**Keyless drill chuck, heavy duty, 10 mm**

**Who needs it and why**
- Workshops with pillar drills and heavy hand drills change drills many times a day. Keys get lost, and drills slip when the cut gets heavy.

**Use**
- Clockwise drilling only, indoors, among steel chips and cutting oil.
- Set and released by hand with the spindle stopped. After heavy work, a 6 mm tommy bar may help to free it.

**Must fit**
- Machine arbor DIN 238 B12: 12.065 mm at the large end, taper 1:20.047, 18.5 mm engaged.
- Plain drill shanks from 0.3 to 10 mm, tolerance h8.
- Spindle speeds up to 4,000 rpm.

**Targets**
- Diameter 45 mm at most; length 95 mm at most at any setting; mass 700 g at most.
- Tightened by hand with 5 Nm, it holds a 10 mm drill against 6 Nm and 1,800 N of thrust, and a 3 mm drill against 0.5 Nm.
- If the cut becomes heavier than that, the grip rises with it on shanks of 6 mm and over.
- A strong hand can reach 10 Nm. Nothing may yield.
- Run-out on a ground pin 0.15 mm at most.
- Nothing on the outside that can catch a sleeve or a glove.
- Worn parts can be changed and the inside cleaned with ordinary hand tools.

**Making it**
- 6,000 a year.
- The maker is a precision turning and grinding shop. There are no forging or casting dies for a single size, and milling must use stock cutters.

## Design

The hard requirement is a grip that rises with the cut. A collet holds well but covers about 1 mm of shank, so this range would need about ten. The usual chuck with three threaded jaws in a ring nut covers the range, but cutting torque passes from body to jaws without turning the nut, so the grip stays where the hand left it. I need the cut itself to turn the tightening thread.

**Letting the cut tighten the thread**

I put a screw between the spindle side and the jaws. The body sits on the arbor and carries an internal thread. A pressure screw in it pushes three jaws forward into a cone inside a sleeve, and the cone forces them inward. Turning the sleeve turns the jaws and the screw. When the drill is held back by the work, jaws and screw lag behind the body. With a left-hand thread and clockwise drilling, that drives the screw out and tightens the grip. A right-hand thread would release it.

The thread is M8 x 1: pitch diameter 7.35 mm, lead angle 2.5 degrees. Its friction angle is 6.6 degrees greased (friction 0.10) and 9.8 dry (0.15), so it holds its setting. At 5 Nm on a dry thread the push is 5 Nm / (3.675 mm x tan 12.3°) = 6.2 kN; greased, it is 8.5 kN.

That assumes the sleeve's thrust returns to the body almost without friction. On a plain greased shoulder at 14 mm radius, 5 Nm would give only 5 / (0.59 + 1.4 mm) = 2.5 kN. So the thrust runs on balls: 24 of 3.5 mm on a 28 mm circle, without a cage. They also keep the sleeve on the body, which a bought thrust bearing wouldn't do.

**Fitting the stroke into 95 mm**

The cone's angle trades grip against length. At 17 degrees a side, a screw stroke of 17.5 mm takes the jaws from 0.23 to 10.9 mm; with all play against them I expect 10.1. The stroke counts twice in the length, once ahead of the body and once for the stem inside it, and the chuck comes to 94.7 mm. At 15 degrees the same opening needs 20 mm of stroke and 99.7 mm of length, which is too long. At 20 degrees the jaws press less, and with everything dry the cut would tighten only shanks above 6.3 mm. At 17 degrees that limit is 5.5 mm dry and 3.4 greased, with 0.15 on the shank and before the drill's thrust. The jaws are 25 mm long; at 22 mm this cone would leave the guide no wall under their steps.

To save length, the body has an 18 mm boss that carries its thread forward into the jaw guide. The screw keeps 8 mm of full thread when shut. When open, its head stops on the boss and its stem ends 0.7 mm short of the arbor.

Mass limits the diameter more than the envelope does. A solid steel cylinder of 45 x 95 mm weighs 1.2 kg, so I settle on 40.2 mm over the grip.

**Guiding the jaws**

Each jaw slides in a slot of a guide that turns with the sleeve. The guide is centred in the sleeve's 28 mm bore. Six square-sided ridges at its tip lie in six grooves of the sleeve's mouth; sloped flanks would press the guide's fingers onto the jaws. The jaws' heels hook into T-slots in the screw's head, so the screw pulls them back as well, and sloping steps under their flanges lead them outward. No springs are needed.

Shut, the jaws lie within a 22.5 mm circle, so the whole set passes through the 28 mm bore from the rear. The sleeve can therefore be one piece, with no joint in the hood that holds the jaws in.

**Getting the balls in, and keeping them in**

The balls enter through a 4.5 mm side hole in the sleeve. The hole lies 1.4 mm ahead of the track, so it ends 28 degrees up the loaded flank, short of the contact's middle at 45 degrees, though under load the contact spreads across the hole's edge. The sleeve has 0.5 mm of end float when the jaws are loose. Pushed back against the body's ring, it leaves a way in of about 3.6 mm; in work this closes to about 3.2, less than a ball. A small screwed plug shuts the hole and bears no load.

**Materials and making**

At 6,000 a year without dies, everything round is turned from bar.

- **Body and sleeve** are 16MnCr5, case-hardened for the ball tracks, ground and blackened. Their threads are protected from the case so that they stay tough. Journals and track are ground in one chucking, as are the sleeve's bore and cone, so the shapes need run-outs for the wheel.
- **The guide** is 42CrMo4 from heat-treated bar, with slots that end in the arc of a 40 mm cutter. It is nitrided, because quenching would spread three long fingers.
- **The screw** is 31CrMoV9, also nitrided, which keeps a tough core in its neck. Its T-slots need a 6 x 2.5 mm cutter with a neck under 3.3 mm; whether that is a stock size has to be settled.
- **The jaws** are 100Cr6, sawn from flat bar, milled from both sides, hardened through and ground.
- **The plug** is turned from free-cutting 11SMnPb30.
- **The balls** are bought in a stock size.

Assembly starts with the screw, put into the guide from the rear. The jaws go in radially and hook into its head. This set slides into the sleeve, and the body is screwed onto the stem until the tracks line up. With the jaws opened one turn and the sleeve pushed back, the balls are fed in, and the plug follows with thread lock. Thread, cone, heels and balls are greased; the gripping lands stay dry.

**Against the brief**

- **Arbor:** met; B12 socket, 12.065 mm at the mouth, taper 1:20.047, 19 mm deep for the arbor's 18.5.
- **Shanks 0.3 to 10 mm:** met as drawn, with only about 0.1 mm to spare at the top in the worst case; the making tolerances must still be added up against it.
- **Size:** met; 40.2 mm diameter and 94.7 mm long at any setting. That leaves 0.3 mm, to be checked again once the catch is drawn.
- **Mass:** met at about 0.67 kg, to be weighed with the catch in place. A 40 x 94.7 mm cylinder weighs 0.93 kg, and the hollows and the hood's taper take off more than a quarter.
- **Holding a 10 mm drill:** met by calculation on a clean shank. Dry, 6.2 kN of push gives about 12 kN at the jaws, and 0.15 x 12 kN x 5 mm = 9 Nm. An oily shank (0.10) in a dry mechanism would hold about 6 Nm, with nothing to spare, so the mechanism must stay greased. The drill must be pushed in until it rests on the screw, which then takes the thrust; friction alone wouldn't hold thrust and torque together. A 3 mm shank holds 2.7 Nm against the 0.5 needed. Slip torque is still to be tested.
- **Grip rising from 6 mm:** met by calculation on a clean shank while greased, to be tested under thrust; not shown on an oily one. On a clean shank the limit is 3.4 mm, on an oily one 5.13; a 20-degree cone would put the oily one at 5.9. The drill's thrust adds to the thread's load. I take it as 0.18 kN per mm of diameter, against the 8.5 kN of push, and the oily limit becomes 5.13 / (1 - 5.13 x 0.18 / 8.5) = 5.8 mm. That is too near 6 for assumed values, so friction and thrust must be measured before release. Missed slightly when everything is dry: 5.5 mm before thrust becomes 5.5 / (1 - 5.5 x 0.18 / 6.2) = 6.5 with it. Missed altogether with an oily shank in a dry mechanism: 8.25 / (1 - 8.25 x 0.18 / 6.2) = 10.8 mm. Regreasing must prevent both. Smaller drills rely on the hand.
- **10 Nm by hand:** to be tested. On a greased thread the push is 17 kN. The 6.6 mm neck sees 497 MPa of compression and 177 of shear, 585 combined, or about 630 with all the drill's thrust added. Yield is about 800, and the flare into the head raises the local stress close to it, so that peak must be worked out. Each ball carries 17 kN / (24 x sin 45°) = 1.0 kN; I estimate 3,900 MPa at the contact against 4,200 allowed. The filling hole's edge would dent first, so the track must be eased there with a stone after grinding, to a depth set on the first pieces. It is to be eased over 3 mm, less than the balls' pitch of 3.7, so that only one ball idles at a time. The sleeve tilts towards the gap and its neighbours carry 14% more, which makes 3,900 x 1.14^(1/3) = 4,070 MPa; two idle balls would make it 31% and 4,270, too much. The tracks must be checked for dents after the test, and the sleeve's cone for spreading, because the jaws load it a sixth more at 17 degrees than at 20.
- **Run-out:** to be tested. The journals have 0.03 mm of play.
- **4,000 rpm:** the single bar hole leaves 27 g mm of unbalance, which is 5 N at that speed. Smooth running is to be tested.
- **Nothing to catch:** met. The knurls are only 0.34 mm deep, the plug lies below the grip's diameter, and the hood reaches to the shut jaws' tips. Without it the jaws would stand up to 8 mm out with small drills, and hand drills have no guard. A pillar drill's guard stays in use all the same.
- **Bar and service:** met. The ring has a 6.2 mm hole, so that a 6 mm bar surely enters, and a 2 mm hexagon key opens the plug, after which balls, body and jaws come out.
- **Chips and oil:** not shown. The mouth and the 0.5 mm gap at the ring are open, and oil can wash out the grease. Tests must show how long it lasts and set the regreasing interval.

One more need is missed. Running backward or braking hard can undo the chuck and throw the drill, so a flush one-way catch must hold the sleeve until a hand frees it. Its teeth, spring and release have to be worked out, within the 0.3 mm of length and some 25 g that are left.

Some weak spots stay open. Full travel takes 17.5 turns, which the buyer has yet to be asked about. The fine thread depends on its grease. The balls' way in has only 0.09 mm to spare, so both tracks must be ground closely to position. The guide's wall under the jaw steps is down to 0.83 mm, and its strength at 10 Nm isn't worked out yet. The protection of the threads during hardening must be checked on the first pieces, and the black finish needs oil.

The model that follows doesn't have the catch or the eased track yet, and that holds up its release.

design.py (build123d, millimetres) builds the pieces and their assembly, and ends with product, the parts list, where each made piece names the folder of its shop programs. Its other words: bodies: what moves as one, the first standing still; joints: a tree, each at 0 in the pose drawn; stops: copies that meet at the end of a range; loops: pins that close a linkage; couples: gears, screws, belts and cables; order: each copy with the way it comes from, and how far; show: about six seconds of the product at work; stands: false if it is held, hung or bolted down; mounted: what a wall, door or bench holds; along: threaded on before the wire is fixed; part_of: the larger machine; yearly: how many are made in a year; spec: the ratings, loads, sizes and flows of such a product; turn: leaves its place by turning; aside: pushed off its place meanwhile; tolerances: datums, sizes and fits that matter, by piece.

FILE: design.py
from math import cos, radians, sin, tan

from build123d import *


# Mechanism
LENGTH, JAW_OUT = 94.7, 8  # shut, the jaws stand this far out of the sleeve's mouth, up to the hood's rim
JAWS, JAW_AT = 3, -90
SLOPE = 17
SIN, COS, TAN = (f(radians(SLOPE)) for f in (sin, cos, tan))
STROKE = 17.5  # for shanks from 0.3 to 10: the jaws open to 10.9, or 10.1 with all play against them
# Thread, cone and heels are greased: before thrust, the cut then tightens the chuck on shanks from 3.4 mm (dry: from 5.5)
THREAD_D, PITCH = 8, 1  # ISO 261 M8 x 1 left-hand, 6H on 6g; its lead angle of 2.5 degrees locks itself
BORE_D = 28  # the sleeve's bore, and the circle of the balls
BALL_D, BALLS = 3.5, 24
RACE_R, CONTACT_ANGLE = 1.8, 45
RACE_SHIFT = (RACE_R - BALL_D / 2) * cos(radians(CONTACT_ANGLE))
END_FLOAT = 0.5  # with the jaws loose, the sleeve goes back to the ring; only there can balls pass in or out
EDGE, FINE_EDGE = 0.3, 0.2

# Knurl: raised diamonds at 45 degrees, pitch 1
KNURL_TEETH, KNURL_ROW = 90, 0.7
KNURL_CREST, KNURL_ROOT = 0.01, 0.35  # under the turned diameter

# Jaw: z from its tip, x from the chuck's axis when shut
TIP_R, FLANGE_W, FLANGE_T, CROWN_R = 5, 5.4, 1.7, 7.9
SLOT_W, SLOT_PLAY = 4, 0.06
WEB_T = SLOT_W - SLOT_PLAY
JAW_L, JAW_W = 25, 11
LAND_W, BEVEL = 0.4, 30  # gripping land between two bevels
LAND_X = LAND_W / 2 * tan(radians(BEVEL))
HEEL_H, GROOVE_H, GROOVE_DEPTH = 2.3, 2.5, 0.9  # the heel hooks on one side
GROOVE_Y, GROOVE_Z = WEB_T / 2 - GROOVE_DEPTH, JAW_L - HEEL_H - GROOVE_H
BACK = Plane((TIP_R, 0, 0), x_dir=(COS, 0, -SIN), z_dir=(SIN, 0, COS))  # z runs up the jaw's back

# Pressure screw: z from the face of its head
HEAD_D, HEAD_H, THREAD_CHAMFER = 19, 9, 0.7
FACE_D = 16.9  # the head tapers to its face like the guide's chamber
ENGAGED = 8  # full thread that stays in the body when shut
THROAT_W, LIP_H, TEE_W, TEE_H = 3.3, 2, 6, 2.5  # T-slots for the heels
TEE_Y = -GROOVE_DEPTH / 2
UNDERCUT_D, UNDERCUT_FLAT, UNDERCUT_L, UNDERCUT_R = 6.6, 3.6, 5, 3  # thread relief, just under the root, flared into the head
SINK_DEPTH = (UNDERCUT_D - THREAD_D) / 2 + UNDERCUT_R  # the body's countersink takes that flare when the jaws are open
STEM_L = STROKE + SINK_DEPTH + ENGAGED + THREAD_CHAMFER
SCREW_L = HEAD_H + STEM_L
SCREW_Z = JAW_L - TEE_H - LIP_H

# Sleeve: z from its mouth; the hood runs on ahead of it to the shut jaws' tips
SLEEVE_L = 74.7
NOSE_D, NOSE_EDGE, HOOD_TO = 25, 0.6, 18
LAND_D, LAND_TO = 39.3, 45.5
GRIP_D, GRIP_FROM, GRIP_TO = 40.2, 24, 42.2  # diamond knurl
BAND_D, BAND_TO = 38, 59.4
NECK_D = 36
STEP_ANGLE = 30
MOUTH_D = 15.2  # also the hood's bore; the cone backs the jaws to half a millimetre from the mouth
KEYS, KEY_W, KEY_D, KEY_ROOT_R, KEY_CORNER_R = 6, 2.5, 21, 1.6, 0.5  # square-sided grooves in the mouth
RECESS_D, RECESS_TO, RECESS_R = 34, JAW_L + STROKE - JAW_OUT + 0.6, 0.8  # room for the open jaws
PLUG_D, PLUG_AT, PLUG_Z = 6, 183, 52.4
PLUG_THREAD_D, PLUG_PITCH, TAP_DEPTH, TAP_LEAD, SEAT_DEPTH = 5, 0.5, 3.4, 0.75, 0.5  # ISO 261 M5 x 0.5
FILL_D, SEAT_R = PLUG_THREAD_D - PLUG_PITCH, BAND_D / 2 - SEAT_DEPTH
FILL_AHEAD = 1.4
RACE_Z = PLUG_Z + FILL_AHEAD

# Plug: z outward from its shoulder. It bears no load, is fitted with thread lock, and unscrews for service
PLUG_HEAD_D = PLUG_D - 0.2
PLUG_L = SEAT_R - (BORE_D + BALL_D) / 2 - 0.15  # it ends just clear of the balls
PLUG_NECK_D, PLUG_NECK_L, PLUG_CHAMFER = 4.2, 0.85, 0.45
HEX_AF, HEX_DEPTH, PILOT_D, PILOT_DEPTH = 2.05, 1.6, 2.1, 2  # socket for a 2 mm ISO 2936 key

# Body: z from its front face
BODY_Z = SCREW_Z + HEAD_H + STROKE
BODY_L = LENGTH - BODY_Z
BOSS_D, BOSS_L, BOSS_ROOT = 18, 5.5, 0.6  # carries the thread forward inside the guide's closed ring
RING_D, RING_EDGE = 39.8, 0.8  # diamond knurl
RING_Z = JAW_OUT + SLEEVE_L + END_FLOAT - BODY_Z
BAR_D, BAR_AT, BAR_Z = 6.2, -40, (RING_Z + BODY_L) / 2  # for a 6 mm bar
BAR_DEPTH, BAR_POINT = 6.2, 1.8
JOURNAL_D = BORE_D - 0.03
BODY_RACE_Z = JAW_OUT + RACE_Z - BODY_Z
WAIST_D, WAIST_FROM, WAIST_TO, WAIST_RAMP = 26, 19.5, 25.5, 2.5  # relief that holds grease
RUNOUT_R, RUNOUT_DEPTH, RUNOUT_FLAT, RUNOUT_L = 0.6, 0.3, 1.4, 2.5  # DIN 509 E undercut for the grinding wheel
SOCKET_D, SOCKET_TAPER, SOCKET_L = 12.065, 1 / 20.047, 19  # DIN 238 B12, for an arbor 18.5 long
SOCKET_END_D, SOCKET_Z = SOCKET_D - SOCKET_L * SOCKET_TAPER, BODY_L - SOCKET_L
RELIEF_D, RELIEF_L = 12, 2.5  # at the socket's floor

# Jaw guide: z from its tip
GUIDE_Z, GUIDE_FLOAT = JAW_OUT + 0.2, END_FLOAT + 0.1
GUIDE_L = BODY_Z + BOSS_L - GUIDE_FLOAT - GUIDE_Z
GUIDE_D, CONE_PLAY = BORE_D - 0.06, 0.02
PASSAGE_D, CHAMBER_D, CHAMBER_Z, CHAMBER_R = 10.5, HEAD_D + 0.5, SCREW_Z - GUIDE_Z - 1, 1.5
FLOOR_D = 16.8  # the chamber narrows with the cone, and leaves a wall under the slots' steps
KEY_L, KEY_PLAY, KEY_LEAD = 8.2, 0.1, 0.8  # six ridges at the tip, their play a side and their lead-in
STEP_W, STEP_DEPTH = FLANGE_W + 0.2, FLANGE_T + 0.1
SAW_D, SAW_X, SAW_Z = 40, 19.5, 17.4  # the slots end in the arc of their cutter, 7 to 9 short of the back


def cone_z(d):
    """Height over the jaws' tips at which the sleeve's inner cone is d across."""
    return (d / 2 - TIP_R) / TAN


def rise(large_d, small_d):
    """Height of the slanted step between two diameters of the sleeve."""
    return (large_d - small_d) / 2 * tan(radians(STEP_ANGLE))


# Turned outlines, as (radius, z)
HOOD = [(NOSE_D / 2 - NOSE_EDGE, -JAW_OUT), (NOSE_D / 2 + NOSE_EDGE * TAN, NOSE_EDGE - JAW_OUT), (LAND_D / 2, HOOD_TO),
        (LAND_D / 2, GRIP_FROM - rise(GRIP_D, LAND_D)), (GRIP_D / 2, GRIP_FROM)]
BARREL = [(GRIP_D / 2, GRIP_TO), (LAND_D / 2, GRIP_TO + rise(GRIP_D, LAND_D)),
          (LAND_D / 2, LAND_TO), (BAND_D / 2, LAND_TO + rise(LAND_D, BAND_D)),
          (BAND_D / 2, BAND_TO), (NECK_D / 2, BAND_TO + rise(BAND_D, NECK_D)),
          (NECK_D / 2, SLEEVE_L - EDGE), (NECK_D / 2 - EDGE, SLEEVE_L)]
CONE = [(d / 2, cone_z(d) - JAW_OUT) for d in (RECESS_D, MOUTH_D)]
BOSS = [(BOSS_D / 2 - EDGE, 0), (BOSS_D / 2, EDGE), (BOSS_D / 2, BOSS_L - BOSS_ROOT),
        (BOSS_D / 2 + BOSS_ROOT, BOSS_L), (JOURNAL_D / 2 - EDGE, BOSS_L)]
WAIST = [(JOURNAL_D / 2, WAIST_FROM), (WAIST_D / 2, WAIST_FROM + WAIST_RAMP),
         (WAIST_D / 2, WAIST_TO - WAIST_RAMP), (JOURNAL_D / 2, WAIST_TO)]
RUNOUT = [(JOURNAL_D / 2, RING_Z - RUNOUT_L), (JOURNAL_D / 2 - RUNOUT_DEPTH, RING_Z - RUNOUT_FLAT),
          (JOURNAL_D / 2 - RUNOUT_DEPTH, RING_Z)]
RING = [(RING_D / 2 - RING_EDGE, RING_Z), (RING_D / 2, RING_Z + RING_EDGE),
        (RING_D / 2, BODY_L - RING_EDGE), (RING_D / 2 - RING_EDGE, BODY_L)]
HEAD_TAPER = [(FACE_D / 2 - EDGE, 0), (FACE_D / 2 + EDGE * TAN, EDGE), (HEAD_D / 2, cone_z(HEAD_D) - cone_z(FACE_D))]
UNDERCUT = [(UNDERCUT_D / 2, HEAD_H), (UNDERCUT_D / 2, HEAD_H + UNDERCUT_FLAT), (THREAD_D / 2, HEAD_H + UNDERCUT_L)]
GUIDE_CONE = [(TIP_R + (GUIDE_Z + KEY_L) * TAN - CONE_PLAY, KEY_L),
              (GUIDE_D / 2, cone_z(GUIDE_D + 2 * CONE_PLAY) - GUIDE_Z)]
GUIDE_TIP = [(GUIDE_CONE[0][0] - KEY_LEAD, 0), (GUIDE_CONE[0][0], KEY_LEAD)]
CHAMBER_TAPER = [(CHAMBER_D / 2, CHAMBER_Z + cone_z(CHAMBER_D) - cone_z(FLOOR_D)), (FLOOR_D / 2, CHAMBER_Z)]
PLUG_TIP = [(PLUG_THREAD_D / 2 - PLUG_CHAMFER, -PLUG_L), (PLUG_THREAD_D / 2, PLUG_CHAMFER - PLUG_L)]


def polar(angle, r=1, z=0):
    return r * cos(radians(angle)), r * sin(radians(angle)), z


def radial(angle, r, z):
    """A plane at radius r and height z whose normal points away from the axis."""
    return Plane(Rot(0, 0, angle) * Pos(r, 0, z) * Rot(0, 90, 0))


def knurl_grooves(d, start, end):
    """What the knurling wheels press out of diameter d: a ring lined with diamonds, which runs on past both ends."""
    rows = round((end - start) / KNURL_ROW) + 2
    bottom = (start + end - rows * KNURL_ROW) / 2

    def point(column, row):
        depth = KNURL_ROOT if (column + row) % 2 else KNURL_CREST
        return polar(column * 180 / KNURL_TEETH, d / 2 - depth, bottom + row * KNURL_ROW)

    flanks = [Face(Wire.make_polygon([point(row % 2, row), point(row % 2 + side, row), point(row % 2, row + up)]))
              for row in range(rows + 1) for side in (-1, 1) for up in (-1, 1) if 0 <= row + up <= rows]
    rims = [Wire.make_circle(d / 2 + 1, Plane.XY.offset(bottom + row * KNURL_ROW)) for row in (0, rows)]
    ends = [Face(rim, [Wire.make_polygon([point(k, row) for k in range(2 * KNURL_TEETH)])]) for rim, row in zip(rims, (0, rows))]
    lining = [place * flank for place in PolarLocations(0, KNURL_TEETH) for flank in flanks]
    return Solid(Shell([*lining, *ends, Face.extrude(rims[0].edge(), (0, 0, rows * KNURL_ROW))]))


def key_outline(play):
    """The mouth and its grooves, one on each side of every jaw, less play all round."""
    with BuildSketch() as outline:
        Circle(MOUTH_D / 2 - play)
        with PolarLocations(0, KEYS, 180 / KEYS):
            RectangleRounded(KEY_D / 2 - play, KEY_W - 2 * play, KEY_CORNER_R - play, align=(Align.MIN, Align.CENTER))
        fillet([v for v in outline.vertices().group_by(SortBy.DISTANCE)[0] if abs(v.Y) > EDGE], KEY_ROOT_R + play)
    return outline.sketch


def make_body():
    with BuildPart() as body:
        with BuildSketch(Plane.XZ) as wall:
            Polygon((THREAD_D / 2 + SINK_DEPTH, 0), *BOSS, (JOURNAL_D / 2, BOSS_L + EDGE), *WAIST,
                    *RUNOUT, *RING, (THREAD_D / 2, BODY_L), (THREAD_D / 2, SINK_DEPTH), align=None)
            fillet(wall.vertices().sort_by_distance(RUNOUT[-1])[0], RUNOUT_R)
            with Locations((BORE_D / 2 + RACE_SHIFT, BODY_RACE_Z + END_FLOAT / 2)):  # inner ball track, wider on its idle side
                SlotCenterToCenter(END_FLOAT, 2 * RACE_R, rotation=90, mode=Mode.SUBTRACT)
            chamfer(wall.vertices().sort_by_distance((BORE_D / 2, BODY_RACE_Z - RACE_R))[0], FINE_EDGE)  # the balls roll in over this
        revolve(axis=Axis.Z)
        with Locations((0, 0, SOCKET_Z)):  # B12 socket and its relief
            Cone(SOCKET_END_D / 2, SOCKET_D / 2, SOCKET_L, align=None, mode=Mode.SUBTRACT)
        with Locations((0, 0, SOCKET_Z - RELIEF_L)):
            Cylinder(RELIEF_D / 2, RELIEF_L, align=None, mode=Mode.SUBTRACT)
        chamfer(body.faces().sort_by(Axis.Z)[-1].inner_wires()[0].edges(), EDGE)
        with Locations(radial(0, RING_D / 2, BAR_Z)):  # for a tommy bar
            Hole(BAR_D / 2, BAR_DEPTH)
            with Locations((0, 0, -BAR_DEPTH - BAR_POINT)):
                Cone(0, BAR_D / 2, BAR_POINT, align=None, mode=Mode.SUBTRACT)
        add(knurl_grooves(RING_D, RING_Z + RING_EDGE, BODY_L - RING_EDGE), mode=Mode.SUBTRACT, clean=False)
    return body.part


def make_sleeve():
    with BuildPart() as sleeve:
        with BuildSketch(Plane.XZ) as wall:
            Polygon(*HOOD, *BARREL, (BORE_D / 2 + EDGE, SLEEVE_L), (BORE_D / 2, SLEEVE_L - EDGE),
                    (BORE_D / 2, RECESS_TO), (RECESS_D / 2, RECESS_TO), *CONE,
                    (MOUTH_D / 2, EDGE - JAW_OUT), (MOUTH_D / 2 + EDGE, -JAW_OUT), align=None)
            fillet(wall.vertices().sort_by_distance((RECESS_D / 2, RECESS_TO))[0], RECESS_R)
            with Locations((BORE_D / 2 - RACE_SHIFT, RACE_Z)):  # outer ball track
                Circle(RACE_R, mode=Mode.SUBTRACT)
        revolve(axis=Axis.Z)
        extrude(key_outline(0), RECESS_TO, both=True, mode=Mode.SUBTRACT)  # six grooves that drive the guide, cut right through the hood
        with Locations(radial(PLUG_AT - JAW_AT, BAND_D / 2, PLUG_Z)):  # filling hole, tapped for the plug
            CounterBoreHole(PLUG_THREAD_D / 2, PLUG_D / 2, SEAT_DEPTH, TAP_DEPTH - TAP_LEAD)
            with Locations((0, 0, -TAP_DEPTH)):  # the thread runs out before the track
                Cone(FILL_D / 2, PLUG_THREAD_D / 2, TAP_LEAD, align=None, mode=Mode.SUBTRACT)
            Hole(FILL_D / 2, (BAND_D - BORE_D) / 2 + 1)
        add(knurl_grooves(GRIP_D, GRIP_FROM, GRIP_TO), mode=Mode.SUBTRACT, clean=False)
    return sleeve.part


def make_jaw_guide():
    with BuildPart() as slot:
        with BuildSketch(Plane.XZ):  # for the jaw's web
            with Locations((SAW_X, 0)):
                SlotCenterToCenter(2 * SAW_Z, SAW_D, rotation=90)
        extrude(amount=SLOT_W / 2, both=True)
        with Locations(Pos(0, 0, -GUIDE_Z) * BACK.location):  # steps under the jaw's flange
            Box(2 * STEP_DEPTH, STEP_W, 2 * BODY_Z)
    with BuildPart() as guide:
        with BuildSketch(Plane.XZ) as wall:
            Polygon((PASSAGE_D / 2 + EDGE, 0), *GUIDE_TIP, *GUIDE_CONE, (GUIDE_D / 2, GUIDE_L - EDGE),
                    (GUIDE_D / 2 - EDGE, GUIDE_L), (CHAMBER_D / 2, GUIDE_L), *CHAMBER_TAPER,
                    (PASSAGE_D / 2, CHAMBER_Z), (PASSAGE_D / 2, EDGE), align=None)
            fillet(wall.vertices().sort_by_distance(CHAMBER_TAPER[-1])[0], CHAMBER_R)
        revolve(axis=Axis.Z)
        with BuildSketch():  # spigot with six ridges
            Circle(GUIDE_D / 2)
            add(key_outline(KEY_PLAY), mode=Mode.SUBTRACT)
        extrude(amount=KEY_L, mode=Mode.SUBTRACT)
        with PolarLocations(0, JAWS):
            add(slot.part, mode=Mode.SUBTRACT)
    return guide.part


def make_pressure_screw():
    with BuildPart() as screw:
        with BuildSketch(Plane.XZ) as half:
            Polygon((0, 0), *HEAD_TAPER, (HEAD_D / 2, HEAD_H - EDGE),
                    (HEAD_D / 2 - EDGE, HEAD_H), *UNDERCUT, (THREAD_D / 2, SCREW_L - THREAD_CHAMFER),
                    (THREAD_D / 2 - THREAD_CHAMFER, SCREW_L), (0, SCREW_L), align=None)
            fillet(half.vertices().sort_by_distance(UNDERCUT[0])[0], UNDERCUT_R)
        revolve(axis=Axis.Z)
        for width, z, height in (THROAT_W, 0, LIP_H), (TEE_W, LIP_H, TEE_H):  # three radial T-slots
            with BuildSketch(Plane.XY.offset(z)):
                with PolarLocations(HEAD_D / 2, JAWS), Locations((0, TEE_Y)):
                    SlotCenterToCenter(HEAD_D, width)
            extrude(amount=height, mode=Mode.SUBTRACT)
    return screw.part


def make_jaw():
    with BuildPart() as jaw:
        with BuildSketch(BACK):  # T-section with a crowned back
            Rectangle(FLANGE_T, FLANGE_W, align=(Align.MAX, Align.CENTER))
            Rectangle(2 * CROWN_R, WEB_T, align=(Align.MAX, Align.CENTER))
            Circle(CROWN_R, align=(Align.MAX, Align.CENTER), mode=Mode.INTERSECT)
        extrude(amount=2 * JAW_L, both=True)
        with BuildSketch():  # land and bevels, from tip to heel
            flare = JAW_W / tan(radians(BEVEL))
            Polygon((LAND_X, LAND_W / 2), (LAND_X, -LAND_W / 2), (JAW_W, -flare), (JAW_W, flare), align=None)
        extrude(amount=JAW_L, mode=Mode.INTERSECT)
        with BuildSketch(Plane.YZ):
            with Locations((GROOVE_Y, GROOVE_Z)):  # groove for a lip of the screw's head
                Rectangle(FLANGE_W, GROOVE_H, align=Align.MIN)
            with Locations((0, GROOVE_Z)), GridLocations(WEB_T + FLANGE_W, 0, 2, 1):  # the flanges end square below the heel
                Rectangle(FLANGE_W, JAW_L, align=(Align.CENTER, Align.MIN))
        extrude(amount=JAW_W, mode=Mode.SUBTRACT)
    return jaw.part


def make_plug():
    with BuildPart() as plug:
        with BuildSketch(Plane.XZ):
            Polygon((0, -PLUG_L), *PLUG_TIP, (PLUG_THREAD_D / 2, -PLUG_NECK_L), (PLUG_NECK_D / 2, -PLUG_NECK_L),
                    (PLUG_NECK_D / 2, 0), (PLUG_HEAD_D / 2, 0), (PLUG_HEAD_D / 2, SEAT_DEPTH - FINE_EDGE),
                    (PLUG_HEAD_D / 2 - FINE_EDGE, SEAT_DEPTH), (0, SEAT_DEPTH), align=None)
        revolve(axis=Axis.Z)
        with BuildSketch(Plane.XY.offset(SEAT_DEPTH)):  # hexagon socket over its pilot hole
            RegularPolygon(HEX_AF / 2, 6, major_radius=False)
        extrude(amount=-HEX_DEPTH, mode=Mode.SUBTRACT)
        with Locations((0, 0, SEAT_DEPTH)):
            Hole(PILOT_D / 2, PILOT_DEPTH)
    return plug.part


def make_ball():
    with BuildPart() as ball:
        Sphere(BALL_D / 2)
    return ball.part


JAW_ANGLES = [JAW_AT + k * 360 / JAWS for k in range(JAWS)]
BALL_TURNS = [k * 360 / BALLS for k in reversed(range(BALLS))]  # from the filling hole, the farthest first

if __name__ == "__main__":
    jaw, ball = make_jaw(), make_ball()
    assembly = Compound(children=[
        Location((0, 0, BODY_Z), (0, 0, BAR_AT)) * make_body(),  # Body-1
        Location((0, 0, JAW_OUT), (0, 0, JAW_AT)) * make_sleeve(),  # Sleeve-1
        Location((0, 0, GUIDE_Z), (0, 0, JAW_AT)) * make_jaw_guide(),  # Jaw guide-1
        Location((0, 0, SCREW_Z), (0, 0, JAW_AT)) * make_pressure_screw(),  # Pressure screw-1
        *[Rot(0, 0, a) * jaw for a in JAW_ANGLES],  # Jaw
        *[radial(PLUG_AT + a, BORE_D / 2, JAW_OUT + RACE_Z).location * ball for a in BALL_TURNS],  # Ball
        radial(PLUG_AT, SEAT_R, JAW_OUT + PLUG_Z).location * make_plug(),  # Plug-1
    ])


UP, ORIGIN = [0, 0, 1], [0, 0, 0]
OPEN = -360 * STROKE / PITCH
EACH_JAW = list(enumerate(JAW_ANGLES, 1))
BALL_WAY = [polar(PLUG_AT, 0.3), polar(PLUG_AT, 1.6, END_FLOAT - FILL_AHEAD), polar(PLUG_AT, BORE_D / 2)]  # round the hole's edge

product = {
    "name": "Keyless drill chuck, heavy duty, 0 to 10 mm, B12",
    "yearly": 6000,
    "pieces": {
        # The threads of body and screw are cut left-hand; the lists give only their size, and the couple their hand
        "Body": {"folder": "body", "material": "case-hardening steel 16MnCr5", "finish": "blackened steel",
                 "threads": [{"male": False, "d": THREAD_D, "pitch": PITCH, "from": ORIGIN, "to": [0, 0, SOCKET_Z - RELIEF_L]}]},
        "Sleeve": {"folder": "sleeve", "material": "case-hardening steel 16MnCr5", "finish": "blackened steel",
                   "threads": [{"male": False, "d": PLUG_THREAD_D, "pitch": PLUG_PITCH, "from": polar(PLUG_AT - JAW_AT, SEAT_R, PLUG_Z),
                                "to": polar(PLUG_AT - JAW_AT, BAND_D / 2 - TAP_DEPTH, PLUG_Z)}]},
        "Jaw guide": {"folder": "jaw_guide", "material": "alloy steel 42CrMo4", "finish": "steel"},
        "Pressure screw": {"folder": "pressure_screw", "material": "nitriding steel 31CrMoV9", "finish": "steel",
                           "threads": [{"male": True, "d": THREAD_D, "pitch": PITCH, "from": [0, 0, HEAD_H + UNDERCUT_L], "to": [0, 0, SCREW_L]}]},
        "Jaw": {"folder": "jaw", "material": "bearing steel 100Cr6", "finish": "steel"},
        "Plug": {"folder": "plug", "material": "free-cutting steel 11SMnPb30", "finish": "blackened steel",
                 "threads": [{"male": True, "d": PLUG_THREAD_D, "pitch": PLUG_PITCH, "from": [0, 0, -PLUG_NECK_L], "to": [0, 0, -PLUG_L]}]},
        "Ball": {"bought": f"BALL {BALL_D}"},
    },
    "bodies": {"body": ["Body-1"], "sleeve": ["Sleeve-1", "Jaw guide-1", "Plug-1"], "screw": ["Pressure screw-1"],
               **{f"jaw {k}": [f"Jaw-{k}"] for k, a in EACH_JAW}},
    "joints": [
        {"name": "sleeve", "type": "hinge", "on": "body", "moves": "sleeve", "at": [0, 0, JAW_OUT + RACE_Z], "axis": UP, "range": [OPEN, 0]},
        {"name": "feed", "type": "slide", "on": "sleeve", "moves": "screw", "at": [0, 0, JAW_L], "axis": UP, "range": [0, STROKE]},
        *[{"name": f"jaw {k}", "type": "slide", "on": "sleeve", "moves": f"jaw {k}", "at": polar(a, MOUTH_D / 2, cone_z(MOUTH_D)),
           "axis": polar(a, SIN, COS), "range": [0, STROKE / COS]} for k, a in EACH_JAW],
    ],
    "couples": [{"follows": "feed", "drive": "sleeve", "ratio": -PITCH / 360, "left": True, "between": ["Pressure screw-1", "Body-1"]}],
    "loops": [{"between": ["screw", f"jaw {k}"], "type": "slot", "at": polar(a, THROAT_W, JAW_L - TEE_H / 2),
               "axis": polar(a + 90), "along": polar(a)} for k, a in EACH_JAW],
    "stops": [{"joint": "feed", "at": 0, "between": ["Jaw-1", "Jaw-2"]},  # all three jaws meet
              {"joint": "feed", "at": STROKE, "between": ["Pressure screw-1", "Body-1"]}],
    "order": [
        {"put": ["Sleeve-1"]},
        {"group": "jaw set", "steps": [
            {"put": ["Jaw guide-1"]},
            {"put": ["Pressure screw-1"], "from": UP, "travel": GUIDE_L},
            *[{"put": [f"Jaw-{k}"], "from": polar(a), "travel": BORE_D} for k, a in EACH_JAW]]},
        {"put": ["@jaw set"], "from": UP, "travel": LENGTH},
        {"put": ["Body-1"], "from": UP, "travel": BODY_L},  # its last 9 mm are screwed onto the stem
        # For the balls, the jaws are opened one turn and the sleeve is pushed back against the ring
        *[{"put": [f"Ball-{k}"], "turn": {"at": ORIGIN, "axis": UP, "angle": -a}, "path": BALL_WAY,
           "aside": dict.fromkeys(["Sleeve-1", "Jaw guide-1", *(f"Ball-{n}" for n in range(1, k))], [0, 0, END_FLOAT])}
          for k, a in enumerate(BALL_TURNS, 1)],
        {"put": ["Plug-1"], "from": polar(PLUG_AT), "travel": PLUG_D},
    ],
    # The balls' way in has 0.09 to spare: each track is ground to 0.02 from its piece's first datum
    "tolerances": {
        "Body": {"datums": [[NECK_D / 2, 0, RING_Z], [JOURNAL_D / 2, 0, 2 * BOSS_L]],
                 "features": [{"at": [(BOSS_D + BORE_D) / 4, 0, BOSS_L], "place": 0.05}]},
        "Sleeve": {"datums": [[(BORE_D + NECK_D) / 4, 0, SLEEVE_L], [BORE_D / 2, 0, BAND_TO]],
                   "features": [{"at": polar(PLUG_AT - JAW_AT, SEAT_R - 1, PLUG_Z), "position": 0.05}]},
    },
    "show": [{"move": {"sleeve": OPEN}, "seconds": 3}, {"move": {"sleeve": 0}, "seconds": 3}],
    "stands": False, "mounted": ["Body-1"], "part_of": "pillar drill",  # it hangs on the spindle's B12 arbor
    "spec": {"size": [GRIP_D, GRIP_D, LENGTH], "rpm": 4000,
             "grams": 674,
             "mates": [["Body-1", "B12 chuck"]],
             "work": [{"drive": "sleeve", "by": "hand", "out": "feed", "travel": STROKE, "newtons": 6200}],  # at 5 Nm, on a dry thread
             "loads": [{"joint": "sleeve", "newton_metres": 10},  # a hand's full force; a 10 mm drill in steel takes 6
                       {"on": "Pressure screw-1", "newtons": 1800, "way": UP},  # that drill's thrust
                       {"on": "Pressure screw-1", "newtons": 17000, "way": UP, "at": [0, 0, JAW_L]}]},  # the jaws' push at 10 Nm, on a greased thread
}
